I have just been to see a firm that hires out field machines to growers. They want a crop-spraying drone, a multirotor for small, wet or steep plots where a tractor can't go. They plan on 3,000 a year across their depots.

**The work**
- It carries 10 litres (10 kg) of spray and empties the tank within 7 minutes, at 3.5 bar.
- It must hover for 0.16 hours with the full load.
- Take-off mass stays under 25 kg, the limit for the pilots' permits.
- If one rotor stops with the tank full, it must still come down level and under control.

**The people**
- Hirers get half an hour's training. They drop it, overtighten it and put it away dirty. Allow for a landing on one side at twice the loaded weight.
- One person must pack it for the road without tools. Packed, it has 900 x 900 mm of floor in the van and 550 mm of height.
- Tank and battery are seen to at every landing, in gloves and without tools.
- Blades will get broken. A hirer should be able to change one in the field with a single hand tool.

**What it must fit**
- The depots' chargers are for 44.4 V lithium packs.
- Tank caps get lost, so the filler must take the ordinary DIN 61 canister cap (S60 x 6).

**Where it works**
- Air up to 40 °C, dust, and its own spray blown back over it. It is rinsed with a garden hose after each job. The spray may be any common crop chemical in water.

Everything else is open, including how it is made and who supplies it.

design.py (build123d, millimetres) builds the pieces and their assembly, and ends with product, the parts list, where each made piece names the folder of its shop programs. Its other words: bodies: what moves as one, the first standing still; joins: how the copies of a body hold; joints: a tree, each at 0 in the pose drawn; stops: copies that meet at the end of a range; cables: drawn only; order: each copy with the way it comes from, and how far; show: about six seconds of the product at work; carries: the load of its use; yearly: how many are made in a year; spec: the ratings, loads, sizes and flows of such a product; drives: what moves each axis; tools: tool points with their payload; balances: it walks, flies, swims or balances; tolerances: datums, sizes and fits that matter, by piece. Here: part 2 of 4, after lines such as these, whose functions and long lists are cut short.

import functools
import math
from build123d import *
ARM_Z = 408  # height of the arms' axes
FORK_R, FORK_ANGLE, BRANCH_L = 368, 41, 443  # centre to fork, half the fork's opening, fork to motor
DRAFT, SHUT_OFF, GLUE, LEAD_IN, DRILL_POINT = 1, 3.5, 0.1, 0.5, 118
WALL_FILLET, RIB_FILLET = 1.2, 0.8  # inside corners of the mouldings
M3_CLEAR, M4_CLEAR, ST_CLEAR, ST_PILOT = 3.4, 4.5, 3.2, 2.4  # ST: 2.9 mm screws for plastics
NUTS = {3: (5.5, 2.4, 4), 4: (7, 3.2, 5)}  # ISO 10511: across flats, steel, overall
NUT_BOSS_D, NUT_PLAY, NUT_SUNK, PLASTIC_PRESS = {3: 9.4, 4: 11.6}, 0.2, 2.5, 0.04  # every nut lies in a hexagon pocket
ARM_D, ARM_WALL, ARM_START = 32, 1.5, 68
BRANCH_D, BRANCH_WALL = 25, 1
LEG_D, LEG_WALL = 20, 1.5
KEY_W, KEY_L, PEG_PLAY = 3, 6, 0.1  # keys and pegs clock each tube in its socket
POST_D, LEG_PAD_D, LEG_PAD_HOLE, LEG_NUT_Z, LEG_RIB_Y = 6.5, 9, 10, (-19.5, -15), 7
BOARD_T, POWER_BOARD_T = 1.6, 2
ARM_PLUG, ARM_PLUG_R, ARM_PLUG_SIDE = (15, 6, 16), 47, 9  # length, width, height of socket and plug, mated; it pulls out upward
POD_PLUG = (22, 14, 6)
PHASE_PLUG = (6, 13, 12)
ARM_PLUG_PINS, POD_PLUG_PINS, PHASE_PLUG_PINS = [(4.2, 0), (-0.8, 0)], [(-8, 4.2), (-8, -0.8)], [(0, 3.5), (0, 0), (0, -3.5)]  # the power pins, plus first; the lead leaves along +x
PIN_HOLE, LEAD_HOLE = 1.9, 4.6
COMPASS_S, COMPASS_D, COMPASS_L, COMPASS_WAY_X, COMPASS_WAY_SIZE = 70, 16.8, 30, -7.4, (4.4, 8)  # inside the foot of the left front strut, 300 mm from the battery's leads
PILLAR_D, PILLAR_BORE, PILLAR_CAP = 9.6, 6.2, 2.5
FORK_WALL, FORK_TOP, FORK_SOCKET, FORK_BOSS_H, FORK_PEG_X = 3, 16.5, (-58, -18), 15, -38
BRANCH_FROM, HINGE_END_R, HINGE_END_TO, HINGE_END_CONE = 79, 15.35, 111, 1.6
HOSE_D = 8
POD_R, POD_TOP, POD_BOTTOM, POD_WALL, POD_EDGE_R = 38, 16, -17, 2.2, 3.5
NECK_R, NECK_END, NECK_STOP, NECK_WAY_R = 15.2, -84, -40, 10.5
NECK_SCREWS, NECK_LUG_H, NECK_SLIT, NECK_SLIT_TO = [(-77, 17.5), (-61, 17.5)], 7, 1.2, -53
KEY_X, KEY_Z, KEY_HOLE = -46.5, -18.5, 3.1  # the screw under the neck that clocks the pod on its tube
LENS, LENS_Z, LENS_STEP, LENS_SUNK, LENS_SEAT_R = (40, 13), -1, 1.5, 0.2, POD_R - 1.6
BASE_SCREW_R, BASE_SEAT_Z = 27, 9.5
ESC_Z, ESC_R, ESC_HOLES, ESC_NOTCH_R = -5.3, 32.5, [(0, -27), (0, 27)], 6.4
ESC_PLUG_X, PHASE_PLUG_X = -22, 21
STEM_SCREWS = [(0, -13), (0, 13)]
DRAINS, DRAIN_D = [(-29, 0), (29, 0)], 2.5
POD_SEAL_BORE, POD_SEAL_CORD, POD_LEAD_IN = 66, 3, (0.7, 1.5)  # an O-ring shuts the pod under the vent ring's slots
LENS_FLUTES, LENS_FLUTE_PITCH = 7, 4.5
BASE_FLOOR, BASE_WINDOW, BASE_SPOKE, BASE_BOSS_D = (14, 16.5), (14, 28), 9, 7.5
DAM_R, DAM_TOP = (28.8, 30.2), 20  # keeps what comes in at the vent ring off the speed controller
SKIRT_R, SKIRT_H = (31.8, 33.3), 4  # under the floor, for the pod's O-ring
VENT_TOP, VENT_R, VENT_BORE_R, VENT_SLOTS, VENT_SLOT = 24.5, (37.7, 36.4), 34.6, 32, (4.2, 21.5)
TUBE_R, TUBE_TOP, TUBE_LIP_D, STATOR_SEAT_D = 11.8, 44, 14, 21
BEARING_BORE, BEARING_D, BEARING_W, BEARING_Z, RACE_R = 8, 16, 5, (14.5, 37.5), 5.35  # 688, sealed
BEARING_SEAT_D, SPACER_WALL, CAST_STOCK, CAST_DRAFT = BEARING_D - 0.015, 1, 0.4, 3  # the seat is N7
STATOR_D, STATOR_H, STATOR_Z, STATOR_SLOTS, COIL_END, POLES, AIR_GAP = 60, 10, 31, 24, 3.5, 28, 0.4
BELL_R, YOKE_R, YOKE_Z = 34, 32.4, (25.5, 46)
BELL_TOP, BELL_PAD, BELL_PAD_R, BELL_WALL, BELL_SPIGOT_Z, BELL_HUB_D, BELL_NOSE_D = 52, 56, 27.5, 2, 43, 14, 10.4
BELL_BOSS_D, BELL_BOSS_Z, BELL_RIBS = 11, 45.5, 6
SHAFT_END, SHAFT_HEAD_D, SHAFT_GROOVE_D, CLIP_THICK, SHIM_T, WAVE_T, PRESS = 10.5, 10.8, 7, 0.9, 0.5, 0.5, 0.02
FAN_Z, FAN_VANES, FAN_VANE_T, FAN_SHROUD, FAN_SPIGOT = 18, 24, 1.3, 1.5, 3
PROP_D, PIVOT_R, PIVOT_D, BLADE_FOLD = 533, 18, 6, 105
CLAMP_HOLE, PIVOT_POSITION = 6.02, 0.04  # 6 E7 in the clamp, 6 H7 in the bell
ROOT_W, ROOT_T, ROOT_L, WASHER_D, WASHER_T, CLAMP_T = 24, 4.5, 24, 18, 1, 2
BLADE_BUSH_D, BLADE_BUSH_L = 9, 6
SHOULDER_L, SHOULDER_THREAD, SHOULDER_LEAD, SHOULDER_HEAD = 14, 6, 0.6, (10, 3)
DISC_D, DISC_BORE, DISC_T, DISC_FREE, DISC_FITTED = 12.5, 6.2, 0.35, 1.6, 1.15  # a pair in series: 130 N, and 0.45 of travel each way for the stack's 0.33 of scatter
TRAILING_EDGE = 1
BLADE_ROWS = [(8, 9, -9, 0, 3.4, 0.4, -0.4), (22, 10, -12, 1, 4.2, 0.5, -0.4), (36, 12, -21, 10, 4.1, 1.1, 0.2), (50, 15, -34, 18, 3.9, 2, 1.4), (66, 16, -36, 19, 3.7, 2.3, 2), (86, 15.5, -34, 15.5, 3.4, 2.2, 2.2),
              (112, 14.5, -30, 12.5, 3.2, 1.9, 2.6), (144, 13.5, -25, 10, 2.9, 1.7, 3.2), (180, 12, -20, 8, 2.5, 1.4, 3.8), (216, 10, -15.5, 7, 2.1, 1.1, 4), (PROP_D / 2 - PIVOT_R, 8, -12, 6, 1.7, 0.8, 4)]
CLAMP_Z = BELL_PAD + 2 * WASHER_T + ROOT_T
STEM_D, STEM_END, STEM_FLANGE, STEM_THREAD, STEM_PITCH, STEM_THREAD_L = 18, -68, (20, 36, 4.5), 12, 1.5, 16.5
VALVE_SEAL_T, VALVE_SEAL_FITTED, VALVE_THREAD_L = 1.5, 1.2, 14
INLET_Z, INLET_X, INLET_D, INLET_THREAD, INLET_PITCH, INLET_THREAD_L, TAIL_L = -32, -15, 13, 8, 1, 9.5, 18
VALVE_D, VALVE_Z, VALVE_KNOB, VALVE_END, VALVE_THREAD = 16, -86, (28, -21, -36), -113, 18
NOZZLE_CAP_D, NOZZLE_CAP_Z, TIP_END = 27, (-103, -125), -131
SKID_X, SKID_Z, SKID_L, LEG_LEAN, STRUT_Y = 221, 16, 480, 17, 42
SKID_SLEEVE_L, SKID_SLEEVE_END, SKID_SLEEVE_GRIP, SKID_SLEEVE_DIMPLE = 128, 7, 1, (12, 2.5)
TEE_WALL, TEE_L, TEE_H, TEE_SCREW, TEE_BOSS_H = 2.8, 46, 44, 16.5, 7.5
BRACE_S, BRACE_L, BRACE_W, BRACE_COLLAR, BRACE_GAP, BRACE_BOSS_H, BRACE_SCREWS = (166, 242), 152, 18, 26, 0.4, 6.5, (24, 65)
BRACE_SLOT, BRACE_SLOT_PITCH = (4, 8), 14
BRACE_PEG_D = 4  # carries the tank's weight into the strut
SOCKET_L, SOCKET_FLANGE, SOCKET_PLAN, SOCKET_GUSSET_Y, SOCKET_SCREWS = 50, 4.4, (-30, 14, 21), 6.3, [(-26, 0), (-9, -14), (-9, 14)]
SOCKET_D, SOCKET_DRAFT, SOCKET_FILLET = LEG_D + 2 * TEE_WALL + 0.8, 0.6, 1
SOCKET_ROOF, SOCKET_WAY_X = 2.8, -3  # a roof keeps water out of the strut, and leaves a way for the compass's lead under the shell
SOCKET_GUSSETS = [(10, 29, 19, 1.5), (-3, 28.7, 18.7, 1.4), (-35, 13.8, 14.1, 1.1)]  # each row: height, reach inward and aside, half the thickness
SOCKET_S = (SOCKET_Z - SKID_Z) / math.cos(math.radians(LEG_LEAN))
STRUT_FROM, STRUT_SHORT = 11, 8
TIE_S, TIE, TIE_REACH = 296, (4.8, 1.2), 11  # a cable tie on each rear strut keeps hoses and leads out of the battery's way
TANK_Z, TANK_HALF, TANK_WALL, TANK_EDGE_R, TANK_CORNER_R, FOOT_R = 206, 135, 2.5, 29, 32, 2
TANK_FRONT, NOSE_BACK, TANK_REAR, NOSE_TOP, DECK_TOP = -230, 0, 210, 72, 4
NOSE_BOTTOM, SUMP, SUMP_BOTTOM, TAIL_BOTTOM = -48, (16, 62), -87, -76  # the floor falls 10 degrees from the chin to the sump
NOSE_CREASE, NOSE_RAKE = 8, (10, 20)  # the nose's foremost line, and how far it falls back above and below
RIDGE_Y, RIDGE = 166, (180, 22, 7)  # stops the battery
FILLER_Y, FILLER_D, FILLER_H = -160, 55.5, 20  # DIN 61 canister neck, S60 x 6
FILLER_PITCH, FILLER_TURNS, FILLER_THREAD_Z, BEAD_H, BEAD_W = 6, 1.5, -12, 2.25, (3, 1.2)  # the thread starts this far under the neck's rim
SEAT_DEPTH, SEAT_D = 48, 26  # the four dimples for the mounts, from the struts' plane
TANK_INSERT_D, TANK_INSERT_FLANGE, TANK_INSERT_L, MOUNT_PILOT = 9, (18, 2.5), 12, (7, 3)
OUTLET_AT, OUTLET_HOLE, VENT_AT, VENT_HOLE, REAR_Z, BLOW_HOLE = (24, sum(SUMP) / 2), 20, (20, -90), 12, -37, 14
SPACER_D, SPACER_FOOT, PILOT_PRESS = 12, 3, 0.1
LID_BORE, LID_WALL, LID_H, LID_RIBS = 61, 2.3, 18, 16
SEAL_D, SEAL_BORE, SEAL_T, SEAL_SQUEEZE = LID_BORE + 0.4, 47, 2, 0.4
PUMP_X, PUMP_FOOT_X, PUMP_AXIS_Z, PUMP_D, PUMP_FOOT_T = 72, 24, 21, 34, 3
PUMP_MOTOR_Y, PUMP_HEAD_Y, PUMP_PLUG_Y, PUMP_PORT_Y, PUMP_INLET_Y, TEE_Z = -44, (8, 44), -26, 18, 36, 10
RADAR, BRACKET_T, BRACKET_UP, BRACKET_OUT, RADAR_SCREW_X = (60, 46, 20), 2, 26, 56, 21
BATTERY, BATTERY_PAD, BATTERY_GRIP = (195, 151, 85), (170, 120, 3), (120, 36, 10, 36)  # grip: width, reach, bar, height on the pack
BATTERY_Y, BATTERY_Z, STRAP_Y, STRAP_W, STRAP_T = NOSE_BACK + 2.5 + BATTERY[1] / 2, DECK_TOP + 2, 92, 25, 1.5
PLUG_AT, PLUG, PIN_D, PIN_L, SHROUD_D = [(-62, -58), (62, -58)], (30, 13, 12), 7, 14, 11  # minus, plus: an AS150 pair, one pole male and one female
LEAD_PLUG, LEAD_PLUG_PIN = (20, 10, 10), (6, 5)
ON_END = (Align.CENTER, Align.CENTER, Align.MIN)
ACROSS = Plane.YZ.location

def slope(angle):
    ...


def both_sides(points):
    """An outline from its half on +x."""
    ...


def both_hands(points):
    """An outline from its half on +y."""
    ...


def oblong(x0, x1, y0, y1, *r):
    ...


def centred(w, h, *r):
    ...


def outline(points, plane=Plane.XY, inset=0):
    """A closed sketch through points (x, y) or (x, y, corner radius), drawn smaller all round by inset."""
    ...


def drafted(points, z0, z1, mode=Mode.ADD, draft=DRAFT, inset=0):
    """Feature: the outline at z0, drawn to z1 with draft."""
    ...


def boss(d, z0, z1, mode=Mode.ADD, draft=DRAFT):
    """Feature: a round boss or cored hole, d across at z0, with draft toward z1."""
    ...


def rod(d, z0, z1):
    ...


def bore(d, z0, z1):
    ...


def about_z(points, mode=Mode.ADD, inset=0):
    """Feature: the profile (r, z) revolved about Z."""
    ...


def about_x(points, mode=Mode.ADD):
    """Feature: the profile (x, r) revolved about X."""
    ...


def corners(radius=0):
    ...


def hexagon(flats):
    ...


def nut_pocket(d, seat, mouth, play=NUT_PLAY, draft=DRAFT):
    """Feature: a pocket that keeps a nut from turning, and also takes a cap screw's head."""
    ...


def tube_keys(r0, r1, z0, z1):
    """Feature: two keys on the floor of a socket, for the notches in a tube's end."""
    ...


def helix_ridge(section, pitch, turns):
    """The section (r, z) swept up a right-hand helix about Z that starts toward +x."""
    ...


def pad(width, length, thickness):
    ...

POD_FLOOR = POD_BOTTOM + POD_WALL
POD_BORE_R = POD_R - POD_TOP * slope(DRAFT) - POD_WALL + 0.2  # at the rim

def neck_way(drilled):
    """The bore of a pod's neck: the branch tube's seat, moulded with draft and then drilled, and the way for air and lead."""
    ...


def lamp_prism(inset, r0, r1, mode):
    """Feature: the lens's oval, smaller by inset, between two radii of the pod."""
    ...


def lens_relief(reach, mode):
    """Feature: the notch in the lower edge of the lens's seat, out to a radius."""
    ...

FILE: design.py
def make_pod(drilled=True):
    """Cup for the speed controller, with a slit neck that clamps the branch tube."""
    lean, lug_y, (lead_w, lead_h) = slope(DRAFT), NECK_SCREWS[0][1], POD_LEAD_IN
    with BuildPart() as pod:
        about_z([(0, POD_BOTTOM), (POD_R + POD_BOTTOM * lean, POD_BOTTOM, POD_EDGE_R), (POD_R, 0), (POD_R - POD_TOP * lean, POD_TOP), (0, POD_TOP)])
        about_x([(NECK_END, 0), (NECK_END, BRANCH_D / 2), (NECK_END + 0.6, NECK_R), (-POD_R + 10, NECK_R), (-POD_R + 10, 0)])
        extrude(outline(both_hands([(NECK_SLIT_TO + 2, NECK_R - 1), (-POD_R / 2 - 3, POD_R - 7.5)])), 1.5, both=True)  # gussets
        extrude(outline(oblong(NECK_SCREWS[0][0], NECK_SCREWS[1][0], NECK_R - 2, lug_y + 3)), 2.8, both=True)
        with Locations(*NECK_SCREWS):
            for top in (-NECK_LUG_H - NUT_SUNK, NECK_LUG_H):
                boss(NUT_BOSS_D[3], 0, top)
        with Locations((KEY_X, 0)):
            boss(POST_D + 0.5, -NECK_WAY_R, KEY_Z)
            boss(ST_PILOT + 0.1, KEY_Z, -NECK_WAY_R, Mode.SUBTRACT, 0.6)
        about_z([(0, POD_FLOOR), (POD_BORE_R - (POD_TOP - POD_FLOOR) * lean, POD_FLOOR, POD_EDGE_R - POD_WALL), (POD_BORE_R - lead_h * lean, POD_TOP - lead_h), (POD_BORE_R + lead_w, POD_TOP), (0, POD_TOP)], Mode.SUBTRACT)
        about_x(neck_way(drilled), Mode.SUBTRACT)
        extrude(outline(oblong(NECK_END - 1, NECK_SLIT_TO, 0, lug_y + NUT_BOSS_D[3])), NECK_SLIT / 2, both=True, mode=Mode.SUBTRACT)
        with Locations(*NECK_SCREWS):
            bore(M3_CLEAR, -NECK_LUG_H, NECK_LUG_H)
            nut_pocket(3, -NECK_LUG_H, -NECK_LUG_H - NUT_SUNK)
        with Locations(*DRAINS):
            bore(DRAIN_D, POD_BOTTOM, POD_FLOOR)
        with corners(BASE_SCREW_R):  # hollow pillars for the motor's screws
            boss(PILLAR_D, BASE_SEAT_Z, POD_FLOOR, draft=-0.6)
            boss(PILLAR_BORE, BASE_SEAT_Z - PILLAR_CAP, POD_BOTTOM, Mode.SUBTRACT, -0.6)
            bore(M3_CLEAR, BASE_SEAT_Z, BASE_SEAT_Z - PILLAR_CAP)
        with Locations(*ESC_HOLES):
            boss(POST_D, POD_FLOOR, ESC_Z)
            bore(ST_PILOT, ESC_Z, POD_FLOOR + 1)
        with Locations(*STEM_SCREWS):
            boss(POST_D, POD_FLOOR, ESC_Z - 1.5)
            bore(ST_PILOT, POD_BOTTOM, ESC_Z - 2.6)
        lamp_prism(LENS_STEP, POD_R - 4, POD_R + 1, Mode.SUBTRACT)
        lamp_prism(0, LENS_SEAT_R, POD_R + 1, Mode.SUBTRACT)
        lens_relief(POD_R + 1, Mode.SUBTRACT)
    return pod.part


def make_lamp_lens():
    with BuildPart() as lens:
        lamp_prism(GLUE, LENS_SEAT_R + GLUE / 2, POD_R - LENS_SUNK, Mode.ADD)
        lamp_prism(LENS_STEP + GLUE, POD_R - POD_WALL - 0.5, POD_R - 1, Mode.ADD)
        step = math.degrees(LENS_FLUTE_PITCH / POD_R)
        with PolarLocations(POD_R - LENS_SUNK, LENS_FLUTES, -step * (LENS_FLUTES - 1) / 2, step * LENS_FLUTES):  # flutes spread the light
            extrude(outline([(-0.35, 0), (0.35, -1.4), (0.35, 1.4)]), LENS[1], both=True, mode=Mode.SUBTRACT)
    return lens.part


def make_speed_controller():
    with BuildPart() as board:
        with BuildSketch():
            Circle(ESC_R)
            with corners(BASE_SCREW_R + ESC_NOTCH_R):
                SlotCenterToCenter(2 * ESC_NOTCH_R, 2 * ESC_NOTCH_R, mode=Mode.SUBTRACT)
            with Locations(*ESC_HOLES):
                Circle(ST_CLEAR / 2, mode=Mode.SUBTRACT)
            with Locations(*((ESC_PLUG_X - x, -y) for x, y in POD_PLUG_PINS), *((PHASE_PLUG_X + x, y) for x, y in PHASE_PLUG_PINS)):
                Circle(PIN_HOLE / 2, mode=Mode.SUBTRACT)
        extrude(amount=BOARD_T)
    return board.part


def vent_slots(mode):
    with PolarLocations(0, VENT_SLOTS, 180 / VENT_SLOTS):
        drafted(oblong(VENT_BORE_R - 1.2, POD_R + 1, -VENT_SLOT[0] / 2, VENT_SLOT[0] / 2), BASE_FLOOR[0], VENT_SLOT[1], mode, 2.5)


def make_motor_base(cast=False, slots=True):
    """Bearing tube, spoked floor and the red vent ring in one casting. cast: as it leaves the die, before turning and tapping."""
    (z0, z1), (r0, r1), stock = BASE_FLOOR, BASE_WINDOW, CAST_STOCK * cast
    seat_r, bore_r, lip_z = STATOR_SEAT_D / 2, BEARING_SEAT_D / 2, BEARING_Z[1] + BEARING_W
    if cast:
        tube = [(seat_r + 0.8, STATOR_Z + stock), (seat_r + stock, TUBE_TOP + stock), (TUBE_LIP_D / 2 - stock, TUBE_TOP + stock), (TUBE_LIP_D / 2 - stock, lip_z - stock), (bore_r - 1.1, lip_z - stock), (bore_r - 0.25, z0)]
    else:
        tube = [(seat_r, STATOR_Z), (seat_r, TUBE_TOP - LEAD_IN), (seat_r - LEAD_IN, TUBE_TOP), (TUBE_LIP_D / 2, TUBE_TOP), (TUBE_LIP_D / 2, lip_z), (bore_r, lip_z), (bore_r, z0 + LEAD_IN), (bore_r + LEAD_IN, z0)]
    taper = SKIRT_H * slope(CAST_DRAFT)
    skirt = [(SKIRT_R[0], z0, 0.8), (SKIRT_R[0] + taper, z0 - SKIRT_H), (SKIRT_R[1] - taper / 2, z0 - SKIRT_H, LEAD_IN), (SKIRT_R[1], z0)]
    with BuildPart() as base:
        about_z([*skirt, (POD_BORE_R - 0.3, z0), (POD_BORE_R - 0.1, POD_TOP), (VENT_R[0], POD_TOP), (VENT_R[1], VENT_TOP), (VENT_BORE_R, VENT_TOP), (VENT_BORE_R - 0.5, z1),
                 (DAM_R[1], z1), (DAM_R[1] - 0.15, DAM_TOP), (DAM_R[0] + 0.15, DAM_TOP), (DAM_R[0], z1), (TUBE_R + 0.5, z1, 1), (TUBE_R, STATOR_Z + stock), *tube])
        with corners(BASE_SCREW_R):
            boss(BASE_BOSS_D, z0, BASE_SEAT_Z, draft=2)
            if not cast:
                bore(3, BASE_SEAT_Z, z1)
        with BuildSketch(Plane.XY.offset(z0)) as windows:
            Circle(r1)
            Circle(r0, mode=Mode.SUBTRACT)
            with PolarLocations(0, 2, 45, 180):
                Rectangle(3 * r1, BASE_SPOKE, mode=Mode.SUBTRACT)
            fillet(windows.vertices(), 2)
        extrude(amount=z1 - z0, taper=CAST_DRAFT, mode=Mode.SUBTRACT)
        if slots:
            vent_slots(Mode.SUBTRACT)
    return base.part


SPACER_L = BEARING_Z[1] - BEARING_Z[0] - BEARING_W
SPACER_OD = BEARING_D - 0.1


def make_bearing_spacer():
    """Carries the thrust from the lower bearing's outer ring to the upper one."""
    with BuildPart() as spacer:
        about_z(oblong(BEARING_D / 2 - SPACER_WALL, SPACER_OD / 2, 0, SPACER_L))
    return spacer.part


HUB_Z = BEARING_Z[1] + BEARING_W + WAVE_T  # the wave washer under the hub pushes the way that the thrust pulls
SHAFT_TOP = CLAMP_Z + CLAMP_T
PIVOT_SEAT_Z, PIVOT_FOOT_D = SHAFT_TOP + DISC_FITTED - SHOULDER_L, PIVOT_D - 0.2
SPIGOT_R = YOKE_R - 0.02


def make_bell(cast=False):
    """The motor's turning cap, which is also the lower half of the propeller's hub, with a reamed seat for each blade screw's shoulder. cast: as it leaves the die."""
    stock, under, crown = CAST_STOCK * cast, BELL_TOP - BELL_WALL, BELL_PAD - BELL_WALL - 0.5
    hole_r = (BEARING_BORE - PRESS) / 2
    hole = [(hole_r - 0.25, HUB_Z - stock), (hole_r - 0.7, BELL_PAD)] if cast else [(hole_r, HUB_Z), (hole_r, BELL_PAD)]
    with BuildPart() as bell:
        about_z([*hole, (BELL_PAD_R, BELL_PAD, 1), (BELL_PAD_R + 1, BELL_TOP, 0.8), (BELL_R - 0.2, BELL_TOP, 2), (BELL_R, YOKE_Z[1] - stock), (SPIGOT_R + stock * 1.2, YOKE_Z[1] - stock), (SPIGOT_R + stock, BELL_SPIGOT_Z), (YOKE_R - 1.6, BELL_SPIGOT_Z),
                 (YOKE_R - 2, under, 1), (BELL_PAD_R - 1, under, 1), (BELL_PAD_R - BELL_WALL, crown, 1), (BELL_HUB_D / 2 + 0.4, crown, 1), (BELL_HUB_D / 2, TUBE_TOP + 1), (BELL_NOSE_D / 2 + 0.15, TUBE_TOP + 1), (BELL_NOSE_D / 2 - 0.02 * cast, HUB_Z - stock)])
        with PolarLocations(0, BELL_RIBS):
            drafted(oblong(BELL_HUB_D / 2 - 1, BELL_PAD_R, -1.1, 1.1), crown + 0.5, under + 0.5, draft=4)
        with GridLocations(2 * PIVOT_R, 0, 2, 1):
            about_z([(0, crown + 1), (BELL_BOSS_D / 2, crown + 1), (BELL_BOSS_D / 2 - 0.2, PIVOT_SEAT_Z - 1.5), (BELL_BOSS_D / 2 - 1.2, PIVOT_SEAT_Z - 3), (BELL_BOSS_D / 2 - 1.4, BELL_BOSS_Z), (0, BELL_BOSS_Z)])
            if cast:
                boss(PIVOT_D - 1, BELL_PAD, PIVOT_SEAT_Z + stock, Mode.SUBTRACT, 3)
            else:
                bore(PIVOT_D, PIVOT_SEAT_Z + SHOULDER_LEAD, BELL_PAD)
                bore(PIVOT_FOOT_D, PIVOT_SEAT_Z, BELL_PAD)
                bore(4, BELL_BOSS_Z, BELL_PAD)
    return bell.part


GROOVE_Z = BEARING_Z[0] - SHIM_T - CLIP_THICK - 0.05  # the thrust passes from the clip through a solid shim to the lower bearing


def make_motor_shaft():
    """Its head holds the bell down against the thrust, centres the blade clamp and stops the folding blades."""
    r, head, groove = BEARING_BORE / 2, SHAFT_HEAD_D / 2, SHAFT_GROOVE_D / 2
    with BuildPart() as shaft:
        about_z([(0, SHAFT_END), (r - LEAD_IN, SHAFT_END), (r, SHAFT_END + LEAD_IN), (r, GROOVE_Z), (groove, GROOVE_Z), (groove, BEARING_Z[0] - SHIM_T), (r, BEARING_Z[0] - SHIM_T),
                 (r, BELL_PAD), (head, BELL_PAD), (head, SHAFT_TOP - LEAD_IN), (head - LEAD_IN, SHAFT_TOP), (0, SHAFT_TOP)])
    return shaft.part


def make_fan():
    """Centrifugal fan under the magnet ring: draws air along the arm and blows it out of the vent ring."""
    top, eye, rim = YOKE_Z[0], STATOR_D / 2 + AIR_GAP, BELL_R - 0.4
    with BuildPart() as fan:
        about_z([(eye, top - FAN_SHROUD), (rim, top - FAN_SHROUD), (rim, top), (SPIGOT_R, top), (SPIGOT_R, top + FAN_SPIGOT), (eye + 0.3, top + FAN_SPIGOT)])
        with PolarLocations(0, FAN_VANES):
            drafted(oblong(eye + 0.1, rim - 0.1, -FAN_VANE_T / 2, FAN_VANE_T / 2), top - FAN_SHROUD, FAN_Z)
    return fan.part


def blade_section(span, lead, trail, pitch, thickness, camber, rise):
    """A cambered aerofoil with a blunt trailing edge."""
    def skin(s, share):
        bulge = 2.6 * math.sqrt(s) * (1 - s) * (thickness - TRAILING_EDGE / 3)
        y = lead + (trail - lead) * s
        return y, rise + y * slope(pitch) + 4 * camber * s * (1 - s) + share * bulge + math.copysign(TRAILING_EDGE / 2 * s, share)

    steps = (0.02, 0.1, 0.3, 0.6, 1)
    points = [*(skin(s, 0.5) for s in reversed(steps)), skin(0, 1), *(skin(s, -0.5) for s in steps)]
    with BuildSketch(Plane.YZ.offset(span)) as section:
        with BuildLine():
            add(Edge.make_spline([Vector(p) for p in points], parameters=[*(-math.sqrt(s) for s in reversed(steps)), 0, *map(math.sqrt, steps)]))
            Line(points[-1], points[0])
        make_face()
    return section.sketch


@functools.cache
def make_blade_ccw():
    with BuildPart() as blade:
        loft([blade_section(*row) for row in BLADE_ROWS])
        with BuildSketch():
            with Locations(((ROOT_L - ROOT_W / 2) / 2, 0)):
                SlotOverall(ROOT_L + ROOT_W / 2, ROOT_W)
        extrude(amount=ROOT_T / 2, both=True)
        bore(BLADE_BUSH_D - PLASTIC_PRESS, -ROOT_T, ROOT_T)
    return blade.part


def make_blade_cw():
    with BuildPart() as blade:
        add(make_blade_ccw())
        mirror(about=Plane.XZ, mode=Mode.REPLACE)
    return blade.part


CLAMP_L, CLAMP_EYE = 2 * PIVOT_R + ROOT_W, SHAFT_HEAD_D + 0.3


def make_blade_clamp():
    """Its reamed holes tie the two blade screws together, so that each is in double shear."""
    with BuildPart() as clamp:
        with BuildSketch():
            SlotOverall(CLAMP_L, ROOT_W)
            Circle(CLAMP_EYE / 2, mode=Mode.SUBTRACT)
            with GridLocations(2 * PIVOT_R, 0, 2, 1):
                Circle(CLAMP_HOLE / 2, mode=Mode.SUBTRACT)
        extrude(amount=CLAMP_T)
    return clamp.part


# ================================================================ Nozzles

INLET = Pos(0, 0, INLET_Z) * Rot(0, -90, 0)  # z toward the body


def make_nozzle_stem(tapped=True):
    width, length, thick = STEM_FLANGE
    under = POD_BOTTOM - thick
    with BuildPart() as stem:
        drafted(centred(width, length, width / 2 - 1), POD_BOTTOM, under)
        boss(STEM_D, under, STEM_END, draft=0.6)
        with Locations(INLET):
            boss(INLET_D, 0, -INLET_X)
        boss(STEM_THREAD - STEM_PITCH + 0.1, STEM_END, under, Mode.SUBTRACT, 0.6)
        with Locations(INLET):
            boss(INLET_THREAD - INLET_PITCH + 0.1, -INLET_X, 0, Mode.SUBTRACT, 0.6)
        if tapped:
            bore(STEM_THREAD, STEM_END, STEM_END + STEM_THREAD_L)
            with Locations(INLET):
                bore(INLET_THREAD, -INLET_X, -INLET_X - INLET_THREAD_L)
        with Locations(*STEM_SCREWS):
            bore(ST_CLEAR, POD_BOTTOM, under)
    return stem.part


# ================================================================ Landing gear

LEG_R = LEG_D / 2
ALONG_STRUT = Rot(0, -LEG_LEAN, 0)
LEGS = [Rot(0, 0, a) * Pos(SKID_X, 0, SKID_Z) * ALONG_STRUT for a in (0, 180)]  # z up the struts, x outward
LEVEL = Rot(0, LEG_LEAN, 0)


def half_pipe(x0, x1, bore_r):
    """Profile of a collar round a leg tube, with sloped ends."""
    return [(x0, 0), (x0, bore_r), (x0 + LEAD_IN, LEG_R + TEE_WALL), (x1 - LEAD_IN, LEG_R + TEE_WALL), (x1, bore_r), (x1, 0)]


def socket_barrel_d(z):
    return SOCKET_D - 2 * (SOCKET_GUSSETS[0][0] - z) * slope(SOCKET_DRAFT)


def socket_section(z, inward, aside, half):
    """The socket's barrel with its four gussets, which are rounded into it."""
    r = socket_barrel_d(z) / 2
    with BuildSketch(Plane.XY.offset(z)) as section:
        Circle(r)
        Rectangle(2 * half, 2 * aside)
        with Locations((-inward / 2, -SOCKET_GUSSET_Y), (-inward / 2, SOCKET_GUSSET_Y)):
            Rectangle(inward, 2 * half)
        fillet([v for v in section.vertices() if abs(math.hypot(v.X, v.Y) - r) < 0.01 and abs(v.Y) > 0.01], WALL_FILLET)
    return section.sketch


def make_leg_socket(drilled=True):
    """Its z runs up the strut, from the face that bears on the body."""
    (inner, outer, half), top, toe = SOCKET_PLAN, SOCKET_GUSSETS[0][0], SOCKET_GUSSETS[-1][0]
    with BuildPart() as roof:
        drafted(oblong(SOCKET_WAY_X, LEG_D, -LEG_D, LEG_D), top, -SOCKET_L)
        split(bisect_by=Plane(LEVEL).offset(-SOCKET_ROOF))
    with BuildPart() as lead_way:
        boss(LEG_D - 2 * LEG_WALL, -STRUT_SHORT, top)
        add(roof.part, mode=Mode.SUBTRACT)
    with BuildPart() as socket:
        loft([socket_section(*row) for row in SOCKET_GUSSETS], ruled=True)
        boss(socket_barrel_d(toe), toe, -SOCKET_L, draft=SOCKET_DRAFT)
        with Locations(LEVEL * Pos(0, 0, -SOCKET_FLANGE)):
            Box(4 * half, 4 * half, 2 * top, align=ON_END)
        fillet(socket.edges(Select.NEW), SOCKET_FILLET)
        drafted(oblong(inner, outer, -half, half, 5), top, -SOCKET_L, Mode.INTERSECT)
        split(bisect_by=Plane(LEVEL), keep=Keep.BOTTOM)
        boss(LEG_D + GLUE, -STRUT_SHORT, -SOCKET_L, Mode.SUBTRACT, -0.6)
        add(lead_way.part, mode=Mode.SUBTRACT)
        tube_keys(LEG_R - LEG_WALL + 0.1, LEG_R + 1, -STRUT_SHORT, -STRUT_SHORT - KEY_L)
        if drilled:
            with Locations(LEVEL), Locations(*SOCKET_SCREWS):
                bore(M4_CLEAR, 0, -SOCKET_FLANGE)
    return socket.part


def make_tee_half():
    """Two of these join a strut (along y) to the skid (along x)."""
    seat = LEG_R + GLUE / 2
    with BuildPart() as tee:
        about_x(half_pipe(-TEE_L / 2, TEE_L / 2, seat))
        with Locations(Rot(0, 0, 90)):
            about_x([(0, 0), (0, LEG_R + TEE_WALL - 0.2), (TEE_H - LEAD_IN, LEG_R + TEE_WALL - 0.2), (TEE_H, seat), (TEE_H, 0)])
        split(bisect_by=Plane.XY)
        drafted(both_sides([(TEE_L / 2 - 1, LEG_R), (TEE_L / 2 - 1, TEE_SCREW + 2, 3), (LEG_R + 1, TEE_H - 6)]), 0, TEE_WALL - 0.3)
        with GridLocations(2 * TEE_SCREW, 0, 2, 1), Locations((0, TEE_SCREW)):
            boss(NUT_BOSS_D[3], 0, TEE_BOSS_H)
            bore(M3_CLEAR, 0, TEE_BOSS_H)
            nut_pocket(3, TEE_BOSS_H - NUT_SUNK, TEE_BOSS_H)
        about_x(oblong(-TEE_L, TEE_L, 0, seat), Mode.SUBTRACT)
        with Locations(Rot(0, 0, 90)):
            about_x([(0, 0), (0, LEG_R - LEG_WALL), (STRUT_FROM - 0.1, LEG_R - LEG_WALL), (STRUT_FROM, seat), (TEE_H + 1, seat), (TEE_H + 1, 0)], Mode.SUBTRACT)
    return tee.part


def make_brace_half():
    """Two of these clamp a pair of struts; its x runs along the skid."""
    holes = [(side * x, 0) for x in BRACE_SCREWS for side in (-1, 1)]
    collars = [Pos(side * STRUT_Y, 0) * Rot(0, 0, 90) for side in (-1, 1)]
    with BuildPart() as brace:
        with Locations(*collars):
            about_x(half_pipe(-BRACE_COLLAR / 2, BRACE_COLLAR / 2, LEG_R))
        split(bisect_by=Plane.XY.offset(BRACE_GAP))
        with BuildPart(mode=Mode.PRIVATE) as channel:
            drafted(centred(BRACE_L, BRACE_W, 6), BRACE_GAP, BRACE_BOSS_H)
            drafted(centred(BRACE_L, BRACE_W, 6), BRACE_BOSS_H, BRACE_GAP + TEE_WALL, Mode.SUBTRACT, inset=TEE_WALL + 1)
        add(channel.part)
        with GridLocations(2 * BRACE_SCREWS[1], 0, 2, 1):  # the outer bosses meet, and the inner screws draw the collars shut
            boss(NUT_BOSS_D[4], BRACE_GAP, 0)
        with Locations(*holes):
            boss(NUT_BOSS_D[4], BRACE_GAP, BRACE_BOSS_H)
            bore(M4_CLEAR, 0, BRACE_BOSS_H)
            nut_pocket(4, BRACE_BOSS_H - NUT_SUNK, BRACE_BOSS_H)
        with GridLocations(BRACE_SLOT_PITCH, 0, 2, 1):
            drafted(centred(*BRACE_SLOT, 1.5), BRACE_BOSS_H, 0, Mode.SUBTRACT)
        with Locations(*collars):
            about_x(oblong(-BRACE_COLLAR, BRACE_COLLAR, 0, LEG_R), Mode.SUBTRACT)
            boss(BRACE_PEG_D, LEG_R + 0.5, LEG_R - LEG_WALL - 0.7)
    return brace.part


def make_skid_sleeve():
    """Closed foam sleeve; z = 0 is the skid tube's end."""
    mouth = SKID_SLEEVE_END - SKID_SLEEVE_L
    with BuildPart() as sleeve:
        about_z([(0, 0), (LEG_R - SKID_SLEEVE_GRIP, 0), (LEG_R - SKID_SLEEVE_GRIP, mouth), (SKID_Z, mouth, 4), (SKID_Z, SKID_SLEEVE_END, 7), (0, SKID_SLEEVE_END)])
        boss(SKID_SLEEVE_DIMPLE[0], SKID_SLEEVE_END, SKID_SLEEVE_END - SKID_SLEEVE_DIMPLE[1], Mode.SUBTRACT, 20)
    return sleeve.part


SPACER_LONG = SEAT_DEPTH - TANK_INSERT_FLANGE[1] - BRACE_BOSS_H


def make_tank_spacer():
    """Stands out from a brace, on its wide foot, to an insert in the tank's side, on whose pilot it is pressed."""
    with BuildPart() as spacer:
        boss(TANK_INSERT_FLANGE[0] + 1.5, 0, SPACER_FOOT)
        boss(SPACER_D, 0, SPACER_LONG, draft=0.6)
        with PolarLocations(0, 4):
            with BuildPart(mode=Mode.PRIVATE) as rib:
                loft([outline(oblong(3, TANK_INSERT_FLANGE[0] / 2 + 0.5, -1.2, 1.2), Plane.XY.offset(SPACER_FOOT)), outline(oblong(3, SPACER_D / 2 + 0.5, -0.8, 0.8), Plane.XY.offset(SPACER_LONG - 1))], ruled=True)
            add(rib.part)
        boss(M4_CLEAR, SPACER_LONG, 0, Mode.SUBTRACT, -0.5)
        bore(MOUNT_PILOT[0] - PILOT_PRESS, SPACER_LONG, SPACER_LONG - MOUNT_PILOT[1] - 0.3)
    return spacer.part

# ================================================================ Tank

TANK = Pos(0, 0, TANK_Z)
CHIN = TANK_FRONT + NOSE_RAKE[1]


def on_tank(face, x, along):
    """A place on a face of the tank, which falls away from the middle by its draft; z points out of the tank."""
    lean, sink = math.copysign(DRAFT, x), abs(x) * slope(DRAFT)
    return {"nose": Pos(x, along, NOSE_TOP - sink) * Rot(0, lean, 0), "sump": Pos(x, along, SUMP_BOTTOM + sink) * Rot(0, 180 - lean, 0),
            "rear": Pos(x, TANK_REAR - sink, along) * Rot(0, 0, 180 - lean) * Rot(90, 0, 0)}[face]


MOUNT_SEATS = [TANK.inverse() * leg * Pos(-SEAT_DEPTH, side * BRACE_SCREWS[1], BRACE_S[0]) * Rot(0, 90, 0) for leg in LEGS for side in (-1, 1)]
PUMP_SEATS = [on_tank("rear", side * PUMP_X, REAR_Z) * Rot(0, 0, 180) for side in (1, -1)]  # head down, below the battery's way
RADAR_SEAT = Pos(0, TANK_REAR - (RADAR_SCREW_X - TANK_INSERT_FLANGE[0] / 2) * slope(DRAFT), REAR_Z) * Rot(0, 0, 180) * Rot(90, 0, 0)
OUTLET_SEAT, VENT_SEAT = on_tank("sump", *OUTLET_AT), on_tank("nose", *VENT_AT)
INSERT_SEATS = [seat * Pos(side * x, 0) for seat, x in (*((seat, PUMP_FOOT_X) for seat in PUMP_SEATS), (RADAR_SEAT, RADAR_SCREW_X)) for side in (-1, 1)]
BLOW_SEAT = Pos(0, TANK_REAR, REAR_Z) * Rot(-90, 0, 0)  # where the blow pin enters
TANK_HOLES = [(seat, TANK_INSERT_D) for seat in MOUNT_SEATS + INSERT_SEATS] + [(OUTLET_SEAT, OUTLET_HOLE), (VENT_SEAT, VENT_HOLE), (BLOW_SEAT, BLOW_HOLE)]
BEAD_FLANK = (BEAD_W[0] - BEAD_W[1]) / 2 / BEAD_H


def filler_thread(root_r, outward, z):
    """Feature: the filler's right-hand thread, a bead that starts toward +y at height z and stands outward (1) or inward (-1)."""
    section = both_hands([(root_r + outward * h, BEAD_W[0] / 2 - h * BEAD_FLANK) for h in (-0.5, BEAD_H)])
    with Locations(Pos(0, 0, z) * Rot(0, 0, 90)):
        add(helix_ridge(section, FILLER_PITCH, FILLER_TURNS))


@functools.cache
def tank_form(inset, neck=FILLER_H):
    """The tank as one solid, smaller by inset: a tall nose with the filler at its highest point, a low deck for the battery, and a floor that falls both ways to the sump."""
    r, neck_r = TANK_CORNER_R, FILLER_D / 2 - inset
    side = [(TANK_FRONT, NOSE_CREASE, 60), (CHIN, NOSE_BOTTOM, r), *((y, SUMP_BOTTOM, 60) for y in SUMP), (TANK_REAR, TAIL_BOTTOM, r), (TANK_REAR, DECK_TOP, r), (NOSE_BACK, DECK_TOP, 6), (NOSE_BACK, NOSE_TOP, r), (TANK_FRONT + NOSE_RAKE[0], NOSE_TOP, r)]
    with BuildPart() as form:
        with Locations(ACROSS):
            drafted(side, 0, TANK_HALF - inset, inset=inset)
        fillet(form.edges().group_by(Axis.X)[-1], TANK_EDGE_R - inset)
        with BuildPart(mode=Mode.PRIVATE) as ridge:
            drafted(centred(*RIDGE[:2], RIDGE[1] / 2 - 0.5), DECK_TOP - 5, DECK_TOP + RIDGE[2] - inset, draft=15, inset=inset)
            fillet(ridge.edges().group_by(Axis.Z)[-1], 2 * TANK_WALL - inset)
            split(bisect_by=Plane.YZ)
        add(Pos(0, RIDGE_Y) * ridge.part)
        fillet(form.edges(Select.NEW).filter_by_position(Axis.X, 1, TANK_HALF), FOOT_R + inset)
        mirror(about=Plane.YZ)
        with Locations(*MOUNT_SEATS):
            about_z([(0, -inset), (SEAT_D / 2 + inset * 0.45, -inset, 3 + inset), (SEAT_D / 2 + 20 + inset * 1.3, 22), (0, 22)], Mode.SUBTRACT)
        with Locations((0, FILLER_Y)):
            rod(2 * neck_r, NOSE_TOP - 2 * TANK_WALL, NOSE_TOP + neck)
            fillet(form.edges(Select.NEW), FOOT_R + inset)
            if not inset:
                filler_thread(FILLER_D / 2, 1, NOSE_TOP + FILLER_H + FILLER_THREAD_Z)
    return form.part


def make_tank():
    with BuildPart() as tank:
        add(tank_form(0))
        add(tank_form(TANK_WALL), mode=Mode.SUBTRACT)
        for seat, d in TANK_HOLES:
            with Locations(seat):
                bore(d, 1, -TANK_WALL - 2)
    return tank.part


def make_tank_lid():
    """DIN 61 canister cap with a ribbed rim; z = 0 is its inner face."""
    r = LID_BORE / 2
    flanks = BEAD_W[0] - (r - FILLER_D / 2) * BEAD_FLANK + 0.03  # its thread bears under the neck's
    with BuildPart() as lid:
        about_z([(0, 0), (r, 0), (r + 0.1, -LID_H), (r + LID_WALL + 0.3, -LID_H), (r + LID_WALL - 0.1, LID_WALL, 2.5), (0, LID_WALL)])
        with PolarLocations(0, LID_RIBS):
            drafted(oblong(r + 1, r + LID_WALL + 1.6, -1.2, 1.2), -LID_H, -1)
        filler_thread(r, -1, SEAL_SQUEEZE - SEAL_T + FILLER_THREAD_Z - flanks)
    return lid.part


def make_lid_seal():
    with BuildPart() as seal:
        about_z(oblong(SEAL_BORE / 2, SEAL_D / 2, 0, SEAL_T))
    return seal.part


def make_battery_pad():
    return pad(*BATTERY_PAD)


BRACKET_R, BRACKET_TOP, BRACKET_CORNER_R = BRACKET_T, 10, 5
RADAR_OUT = BRACKET_OUT - RADAR[1] / 2


def make_radar_bracket():
    """An angle: z = 0 lies on the tank's inserts, y is up."""
    t, low = BRACKET_T, -BRACKET_UP
    with BuildPart() as bracket:
        extrude(outline([(BRACKET_TOP, 0), (BRACKET_TOP, t), (low + t, t, BRACKET_R), (low + t, BRACKET_OUT), (low, BRACKET_OUT), (low, 0, BRACKET_R + t)], Plane.YZ), RADAR[0] / 2, both=True)
        fillet(bracket.edges().filter_by(Axis.Z).group_by(Axis.Y)[-1] + bracket.edges().filter_by(Axis.Y).group_by(Axis.Z)[-1], BRACKET_CORNER_R)
        with GridLocations(2 * RADAR_SCREW_X, 0, 2, 1):
            bore(M4_CLEAR, 0, t)
            with Locations(Pos(0, low, RADAR_OUT) * Rot(-90, 0, 0)):
                bore(M3_CLEAR, 0, t)
    return bracket.part


# ================================================================ Bought parts

ARM_L = FORK_R + FORK_SOCKET[1] - ARM_START - 1
BRANCH_TUBE_L = BRANCH_L + NECK_STOP - BRANCH_FROM
STRUT_L = round(SOCKET_S - STRUT_SHORT - STRUT_FROM - 0.5)
SKID_TUBE_L = SKID_L - 2 * SKID_SLEEVE_END
HEADS = {"ISO4762": {3: (5.5, 3, 2.5), 4: (7, 4, 3)}, "ISO7380": {3: (5.7, 1.65, 2), 4: (7.6, 2.2, 2.5)}, "TAPPING": {2.2: (4.2, 1.8, 0), 2.9: (5.5, 2.4, 0)}}  # across, high, key
BARB_D, BARB_BORE, BARB_L, UNION_D = 6.4, 4, 10, 10.6  # for 8 x 6 hose


def hex_socket(key, top, depth):
    extrude(outline(hexagon(key), Plane.XY.offset(top)), -depth, mode=Mode.SUBTRACT)


def make_screw(standard, d, length):
    across, high, key = HEADS[standard][d]
    r = across / 2
    head = {"ISO4762": [(r, high - 0.3), (r - 0.3, high)], "ISO7380": [(r, 0.3), (0.8 * r, 0.65 * high), (0.45 * r, high)], "TAPPING": [(r, 0.55 * high), (0.65 * r, high)]}[standard]
    point = (0.12 * d, 0.8 * d) if standard == "TAPPING" else (0.38 * d, 0.12 * d)
    with BuildPart() as screw:
        about_z([(0, -length), (point[0], -length), (d / 2, point[1] - length), (d / 2, 0), (r, 0), *head, (0, high)])
        if key:
            hex_socket(key, high, 0.55 * high)
        else:
            with Locations((0, 0, high)), PolarLocations(0, 2, 0, 180):
                Box(0.55 * across, 0.2 * d, high, mode=Mode.SUBTRACT)
    return screw.part


def make_lock_nut(d):
    flats, steel, high = NUTS[d]
    with BuildPart() as nut:
        with BuildSketch():
            RegularPolygon(flats / 2, 6, major_radius=False)
        extrude(amount=steel)
        boss(0.95 * flats, steel, high, draft=14)
        bore(d, 0, high)
    return nut.part


def make_ring(outer, inner, z0, z1):
    """A plain tube, washer, insert or bush."""
    with BuildPart() as ring:
        about_z(oblong(inner / 2, outer / 2, z0, z1))
    return ring.part


def make_bearing_ring(outer):
    face, play, back = (RACE_R + 0.05, -0.05, BEARING_D / 2) if outer else (RACE_R - 0.05, 0, BEARING_BORE / 2)
    with BuildPart() as ring:
        about_z([(r, BEARING_W / 2 + z) for r, z in both_hands([(RACE_R - 0.6 - 2 * play, 0.8 + play), (face, 0.8 + play), (face, BEARING_W / 2), (back, BEARING_W / 2)])])
    return ring.part


def make_keyed_tube(d, wall, length, hole, holes, notch=None):
    """A carbon tube with holes (station, angle from +x) for its pegs or screw, and two notches (station, angle) in one end."""
    with BuildPart() as tube:
        add(make_ring(d, d - 2 * wall, 0, length))
        with Locations(*(Pos(0, 0, z) * Rot(0, 0, side) * Rot(0, 90, 0) for z, side in holes)):
            bore(hole, 0, d)
        if notch:
            with Locations(Pos(0, 0, notch[0]) * Rot(0, 0, notch[1])):
                Box(2 * d, KEY_W + PEG_PLAY, 2 * KEY_L + 1, mode=Mode.SUBTRACT)
    return tube.part


def make_pod_seal():
    """Greased, and stretched over the motor base's skirt; the pod's bore squeezes it by a fifth."""
    with BuildPart() as seal:
        Torus((POD_SEAL_BORE + POD_SEAL_CORD) / 2, POD_SEAL_CORD / 2)
    return seal.part


def make_shaft_clip():
    """DIN 6799, for a 7 mm groove."""
    with BuildPart() as clip:
        rod(2 * SHAFT_GROOVE_D, 0, CLIP_THICK)
        bore(SHAFT_GROOVE_D, 0, CLIP_THICK)
        extrude(outline(both_hands([(0, 0.42 * SHAFT_GROOVE_D), (SHAFT_GROOVE_D, 0.5 * SHAFT_GROOVE_D)])), CLIP_THICK, mode=Mode.SUBTRACT)
    return clip.part


def make_blade_screw():
    """Shoulder screw, 6 f9 x 14 with an M4 thread."""
    (head_d, head_h), r = SHOULDER_HEAD, PIVOT_D / 2 - 0.01
    with BuildPart() as screw:
        about_z([(0, head_h), (head_d / 2 - 0.6, head_h), (head_d / 2, head_h - 0.6), (head_d / 2, 0), (r, 0), (r, 2 * SHOULDER_LEAD - SHOULDER_L), (PIVOT_FOOT_D / 2 - 0.1, -SHOULDER_L), (0, -SHOULDER_L)])
        rod(4, -SHOULDER_L, -SHOULDER_L - SHOULDER_THREAD)
        hex_socket(3, head_h, 2)
    return screw.part


def make_blade_spring():
    """Two DIN 2093 disc springs, rim to rim, as the blade screw's shoulder leaves them."""
    inner, outer, half = DISC_BORE / 2, DISC_D / 2, DISC_FITTED / 2
    with BuildPart() as spring:
        about_z([(r, half + z) for r, z in both_hands([(outer - DISC_T, 0), (inner, half - DISC_T), (inner, half), (inner + DISC_T, half), (outer, DISC_T)])])
    return spring.part


COIL_R = (18, 27.5)


def make_stator():
    """6010 laminations with their 24 coils."""
    r = STATOR_D / 2
    with BuildPart() as stator:
        with BuildSketch(Plane.XY.offset(STATOR_Z)):
            Circle(r)
            Circle(STATOR_SEAT_D / 2 + GLUE / 4, mode=Mode.SUBTRACT)
            with PolarLocations(r, STATOR_SLOTS, 180 / STATOR_SLOTS):
                Rectangle(2 * (r - COIL_R[1]), 1.8, mode=Mode.SUBTRACT)
        extrude(amount=STATOR_H)
        with BuildSketch(Plane.XY.offset(STATOR_Z - COIL_END)):
            with PolarLocations(0, STATOR_SLOTS):
                add(outline(both_hands([(COIL_R[0], 2), (COIL_R[1] - 0.5, 3.1)])))
        extrude(amount=STATOR_H + 2 * COIL_END)
    return stator.part


def make_magnet_ring():
    """Steel yoke with 28 magnets."""
    with BuildPart() as ring:
        about_z(oblong(YOKE_R, BELL_R, *YOKE_Z))
        with BuildSketch(Plane.XY.offset(STATOR_Z - 1)):
            with PolarLocations(0, POLES):
                add(outline(oblong(STATOR_D / 2 + AIR_GAP, YOKE_R + 0.2, -2.7, 2.7)))
        extrude(amount=STATOR_H + 2)
    return ring.part


def make_arm_plug():
    """Upright socket with its keyed right-angle plug: two power pins and two signal pins."""
    length, width, height = ARM_PLUG
    with BuildPart() as plug:
        extrude(outline(both_hands([(-length / 2, width / 2, 2), (length / 2, width / 2)])), height)
        with Locations((0, width / 2, height / 3), (0, -width / 2, height / 3)):
            Box(length, 1, 0.6, mode=Mode.SUBTRACT)
    return plug.part


def make_pod_plug():
    """Right-angle socket with its keyed plug: two power pins and two signal pins."""
    length, width, height = POD_PLUG
    with BuildPart() as plug:
        extrude(outline([(-width / 2, 0), (width / 2, 0), (width / 2, height - 2), (width / 2 - 2, height), (-width / 2, height)], Plane.YZ), length / 2, both=True)
        with Locations((1, 0, height)):
            Box(0.6, width, 1, mode=Mode.SUBTRACT)
    return plug.part


def make_phase_plug():
    """Upright three-pin socket with its keyed right-angle plug."""
    width, length, height = PHASE_PLUG
    with BuildPart() as plug:
        extrude(outline([(-width / 2, -length / 2), (width / 2, -length / 2), (width / 2, length / 2, 2.5), (-width / 2, length / 2, 2.5)]), height)
    return plug.part


def make_module(width, length, height):
    """A cased electronic unit."""
    with BuildPart() as case:
        extrude(outline(centred(width, length, 4)), height)
        chamfer(case.edges().group_by(Axis.Z)[-1], 1.5)
    return case.part


def make_compass():
    """Potted in a stick that fits a strut's bore."""
    with BuildPart() as compass:
        rod(COMPASS_D, 0, COMPASS_L)
        chamfer(compass.edges().filter_by(GeomType.CIRCLE), LEAD_IN)
    return compass.part


def barb(z0):
    """Feature: a hose barb along z, inside the union nut that clamps the hose on it."""
    r = UNION_D / 2
    about_z([(0, z0), (BARB_D / 2, z0), (BARB_D / 2, z0 + 1), (r, z0 + 1), (r, z0 + BARB_L - 1.5), (HOSE_D / 2 + 0.3, z0 + BARB_L), (0, z0 + BARB_L)])


def make_hose_tail():
    with BuildPart() as tail:
        with BuildSketch():
            RegularPolygon(INLET_D / 2, 6)
        extrude(amount=TAIL_L - BARB_L)
        rod(INLET_THREAD, 0, -INLET_THREAD)
        barb(TAIL_L - BARB_L)
        bore(BARB_BORE, -INLET_THREAD, TAIL_L)
    return tail.part


def make_nozzle_valve():
    """Nozzle body with a diaphragm anti-drip valve under its knob."""
    knob_d, knob_from, knob_to = VALVE_KNOB
    top, seat = STEM_END + VALVE_THREAD_L, STEM_END - VALVE_SEAL_FITTED
    with BuildPart() as valve:
        about_z([(0, top), (STEM_THREAD / 2, top), (STEM_THREAD / 2, seat), (STEM_D / 2, seat), (STEM_D / 2, seat - 3), (VALVE_D / 2, seat - 4), (VALVE_D / 2, NOZZLE_CAP_Z[0] + 3),
                 (VALVE_THREAD / 2, NOZZLE_CAP_Z[0] + 2), (VALVE_THREAD / 2, VALVE_END), (0, VALVE_END)])
        with Locations(Pos(0, 0, VALVE_Z)):
            about_x([(0, 0), (0, VALVE_D / 2 - 1), (knob_from + 6, VALVE_D / 2 - 1), (knob_from, knob_d / 2 - 3), (knob_from, knob_d / 2, 2), (knob_to, knob_d / 2, 6), (knob_to, 0)])
        bore(2 * BARB_BORE, top, VALVE_END)
    return valve.part


TIP_D, TIP_FLANGE = 12, (15, 2)  # the flange passes the 16.4 core of the cap's M18 x 1.5


def make_nozzle_cap():
    (top, bottom), r = NOZZLE_CAP_Z, NOZZLE_CAP_D / 2
    ledge = VALVE_END - TIP_FLANGE[1]
    with BuildPart() as cap:
        about_z([(VALVE_THREAD / 2, top), (r - 1, top, 3), (r - 1, bottom + 8, 8), (r - 4, bottom, 1), (TIP_D / 2 + 0.1, bottom), (TIP_D / 2 + 0.1, ledge), (VALVE_THREAD / 2, ledge)])
        extrude(outline(oblong(r - 3, r + 2.5, bottom + 7, top - 2, 2), Plane.XZ), 2, both=True)
        mirror(about=Plane.YZ)
    return cap.part


def make_nozzle_tip():
    """110 degree flat fan: a vee slot across a domed orifice."""
    ledge = VALVE_END - TIP_FLANGE[1]
    with BuildPart() as tip:
        about_z([(0, VALVE_END), (TIP_FLANGE[0] / 2, VALVE_END), (TIP_FLANGE[0] / 2, ledge), (TIP_D / 2, ledge), (TIP_D / 2, TIP_END, 4), (0, TIP_END)])
        bore(BARB_BORE, VALVE_END, TIP_END + 4)
        bore(1, TIP_END + 4, TIP_END)
        extrude(outline([(-1, TIP_END), (1, TIP_END), (0, TIP_END + 3)], Plane.YZ), TIP_D, both=True, mode=Mode.SUBTRACT)
    return tip.part


def make_tank_insert(pilot=0):
    """Spin-welded boss with a blind brass thread, which may stand proud as a pilot."""
    across, high = TANK_INSERT_FLANGE
    with BuildPart() as insert:
        rod(across, 0, high)
        rod(TANK_INSERT_D - GLUE, 0, -TANK_INSERT_L)
        if pilot:
            rod(MOUNT_PILOT[0], high, high + pilot)
        bore(4, high + pilot, 2 - TANK_INSERT_L)
    return insert.part


OUTLET_H, OUTLET_TAILS = 13, [Pos(side * 5.5, 0, 8) * Rot(-90, 0, 0) for side in (-1, 1)]
OUTLET_TAIL_L = OUTLET_HOLE / 2 + 4 + BARB_L


def make_tank_outlet():
    """Sump fitting: a low, slotted strainer inside the tank, and a tail for each pump."""
    r = OUTLET_HOLE / 2
    with BuildPart() as outlet:
        about_z([(0, -9), (r - GLUE, -9, 1.5), (r - GLUE, 0), (r + 7, 0), (r + 7, 2.5), (r + 3, 2.5), (r + 3, OUTLET_H, 2), (0, OUTLET_H)])
        with Locations(*OUTLET_TAILS):
            rod(BARB_D, 0, r + 4)
            barb(r + 4)
            bore(BARB_BORE, 0, OUTLET_TAIL_L)
        bore(2 * r - 4, -7.5, OUTLET_H - 2)
        with Locations((0, 0, -TANK_WALL - 2)), PolarLocations(0, 6, 0, 180):
            Box(2 * r + 2, 1, 4, mode=Mode.SUBTRACT)
    return outlet.part


def make_tank_vent():
    """Membrane vent: lets air in and out, and holds the liquid back."""
    with BuildPart() as vent:
        rod(VENT_HOLE + 8, 0, 1.5)
        rod(VENT_HOLE - GLUE, 0, -TANK_WALL)
        bore(VENT_HOLE - 2, 1, -TANK_WALL)
    return vent.part


def make_tank_plug():
    """Spin-welded over the blow pin's hole."""
    with BuildPart() as plug:
        boss(BLOW_HOLE + 8, 0, 2, draft=15)
        rod(BLOW_HOLE - GLUE, 0, -TANK_WALL)
    return plug.part


PUMP_AXIS = Pos(0, 0, PUMP_AXIS_Z) * Rot(-90, 0, 0)  # z along the pump's shaft
PUMP_TOP = PUMP_AXIS_Z + PUMP_D / 2 + 1


def pump_armature(play, mode):
    """Feature: armature, shaft and eccentric, larger all round by play."""
    with BuildPart() as armature:
        rod(4 + min(play, 0.1), PUMP_MOTOR_Y + 2 - play / 10, PUMP_HEAD_Y[0] + 16 + play / 10)
        rod(PUMP_D - 12 + play, PUMP_MOTOR_Y + 8 - play / 2, PUMP_HEAD_Y[0] - 8 + play / 2)
        with Locations((0 if play else 1, 0)):
            rod(8 + 3 * play, PUMP_HEAD_Y[0] + 4 - play / 2, PUMP_HEAD_Y[0] + 10 + play / 2)
    with Locations(PUMP_AXIS):
        add(armature.part, mode=mode)


def make_pump():
    half = PUMP_D / 2 + 1
    with BuildPart() as pump:
        extrude(outline(centred(2 * PUMP_FOOT_X + 14, 20, 6)), PUMP_FOOT_T)
        extrude(outline(oblong(-half, half, *PUMP_HEAD_Y, 4)), PUMP_TOP)
        extrude(outline(oblong(-8, 8, PUMP_MOTOR_Y + 10, PUMP_HEAD_Y[0])), PUMP_AXIS_Z - 10)
        with Locations(PUMP_AXIS):
            about_z([(0, PUMP_MOTOR_Y), (PUMP_D / 2, PUMP_MOTOR_Y, 3), (PUMP_D / 2, PUMP_HEAD_Y[0]), (0, PUMP_HEAD_Y[0])])
            with Locations((0, PUMP_AXIS_Z - PUMP_TOP + INLET_THREAD + 1)):
                bore(BARB_BORE / 2, PUMP_PORT_Y, PUMP_INLET_Y)
        with Locations((0, PUMP_INLET_Y)):
            barb(PUMP_TOP)
            bore(BARB_BORE, PUMP_TOP + BARB_L, PUMP_TOP - INLET_THREAD - 3)
        with Locations((0, PUMP_PORT_Y)):
            bore(INLET_THREAD, PUMP_TOP, PUMP_TOP - INLET_THREAD - 2)
        with Locations((0, PUMP_PLUG_Y)):  # socket for its lead
            rod(LEAD_PLUG[1], PUMP_TOP - 4, PUMP_TOP + 2)
            bore(LEAD_PLUG_PIN[0], PUMP_TOP + 2, PUMP_TOP + 1.5 - LEAD_PLUG_PIN[1])
        with GridLocations(2 * PUMP_FOOT_X, 0, 2, 1):
            bore(M4_CLEAR, 0, PUMP_FOOT_T)
        with Locations(Pos(0, PUMP_HEAD_Y[0] + 7, PUMP_AXIS_Z) * ACROSS):  # breather behind the diaphragm
            bore(1.5, 0, half)
        pump_armature(1, Mode.SUBTRACT)
    return pump.part


def make_pump_rotor():
    with BuildPart() as rotor:
        pump_armature(0, Mode.ADD)
    return rotor.part


SPLITTER_TAILS = [Pos(0, 0, TEE_Z) * Rot(0, side * 90, 0) for side in (1, -1)]
SPLITTER_L = 6 + BARB_L


def make_splitter():
    """Tee with a tail for each side's nozzle."""
    with BuildPart() as splitter:
        rod(INLET_THREAD, 0, -INLET_THREAD)
        rod(INLET_D - 2, 0, TEE_Z)
        extrude(outline(oblong(-6, 6, TEE_Z - 5, TEE_Z + 5, 3), Plane.YZ), 6, both=True)
        with Locations(*SPLITTER_TAILS):
            barb(6)
            bore(BARB_BORE, 0, SPLITTER_L)
        bore(BARB_BORE - 0.5, -INLET_THREAD, TEE_Z)
    return splitter.part


RADAR_SOCKET = Pos(0, RADAR[1] / 2, RADAR[2] / 2) * Rot(-90, 0, 0)


def make_radar():
    with BuildPart() as radar:
        add(make_module(*RADAR))
        with GridLocations(2 * RADAR_SCREW_X, 0, 2, 1):
            bore(3, 0, 8)
        with Locations(RADAR_SOCKET):
            bore(LEAD_PLUG_PIN[0], 0, -LEAD_PLUG_PIN[1] - 0.5)
    return radar.part


def make_battery():
    """Its minus pole is a pin in a well, its plus pole a socket. The grip fits behind it only, so it can't lie turned round."""
    (width, length, height), (grip_w, reach, bar, grip_z) = BATTERY, BATTERY_GRIP
    with BuildPart() as battery:
        extrude(outline(centred(width, length, 8)), height)
        fillet(battery.edges().group_by(Axis.Z)[-1], 5)
        grip = oblong(-grip_w / 2, grip_w / 2, length / 2 - 3 * bar, length / 2 + reach, 1.5 * bar)
        with BuildSketch(Plane.XY.offset(grip_z)):
            add(outline(grip))
            add(outline(grip, inset=bar), mode=Mode.SUBTRACT)
        extrude(amount=1.5 * bar)
        with Locations(PLUG_AT[0]):
            bore(SHROUD_D + 0.4, height, height - PIN_L - 1)
            rod(PIN_D, height - PIN_L - 1, height - 2)
        with Locations(PLUG_AT[1]):
            bore(PIN_D, height, height - PIN_L - 1)
    return battery.part


def make_plug(size, nose_d, nose_l, socket_d=0):
    """Right-angle plug with a pin, or with a shrouded socket; its lead leaves toward -x."""
    length, width, height = size
    with BuildPart() as plug:
        extrude(outline(oblong(width / 2 - length, width / 2, -width / 2, width / 2, 3)), height)
        fillet(plug.edges().group_by(Axis.Z)[-1], 2.5)
        rod(nose_d, 0, -nose_l)
        if socket_d:
            bore(socket_d, 0, -nose_l)
    return plug.part


def make_hose_tie():
    width, thick = TIE
    with BuildPart() as tie:
        with BuildSketch(), Locations((-TIE_REACH / 2, 0)):
            SlotCenterToCenter(TIE_REACH, LEG_D + 2 * thick)
            SlotCenterToCenter(TIE_REACH, LEG_D, mode=Mode.SUBTRACT)
        extrude(amount=width / 2, both=True)
        with Locations((0, LEG_R + thick + 1.5)):
            Box(width + 1, 4, width + 2)
    return tie.part


def make_battery_strap():
    """Hook-and-loop strap round battery and tank."""
    def band(inset):
        sections = []
        for y in (STRAP_Y - STRAP_W / 2, STRAP_Y + STRAP_W / 2):
            bottom = SUMP_BOTTOM + (TAIL_BOTTOM - SUMP_BOTTOM) * (y - SUMP[1]) / (TANK_REAR - SUMP[1])
            loop = both_sides([(0, bottom - 0.1, 200), (TANK_HALF, bottom + TANK_HALF * slope(DRAFT) - 0.5, TANK_EDGE_R), (TANK_HALF, DECK_TOP - 22, TANK_EDGE_R), (BATTERY[0] / 2 - 1.3, BATTERY_Z + BATTERY[2], 5)])
            sections.append(outline(loop, Plane.XZ.offset(-y), inset))
        return sections

    with BuildPart() as strap:
        loft(band(-STRAP_T), ruled=True)
        loft(band(0), ruled=True, mode=Mode.SUBTRACT)
    return strap.part


# ================================================================ Where everything stands

BODY = Pos(0, 0, ARM_Z)
DIAGONALS = [BODY * Rot(0, 0, 45 + 90 * k) for k in range(4)]
FORKS = [diagonal * Pos(FORK_R, 0) for diagonal in DIAGONALS]
HANDS = [-1, 1] * 4  # the side of its fork on which each branch lies; also each rotor's spin
HEADINGS = [45 + 90 * (j // 2) + hand * FORK_ANGLE for j, hand in enumerate(HANDS)]
BRANCHES = [FORKS[j // 2] * Rot(0, 0, hand * FORK_ANGLE) for j, hand in enumerate(HANDS)]
HINGES = [branch * Rot(180 * (hand < 0), 0, 0) for branch, hand in zip(BRANCHES, HANDS)]
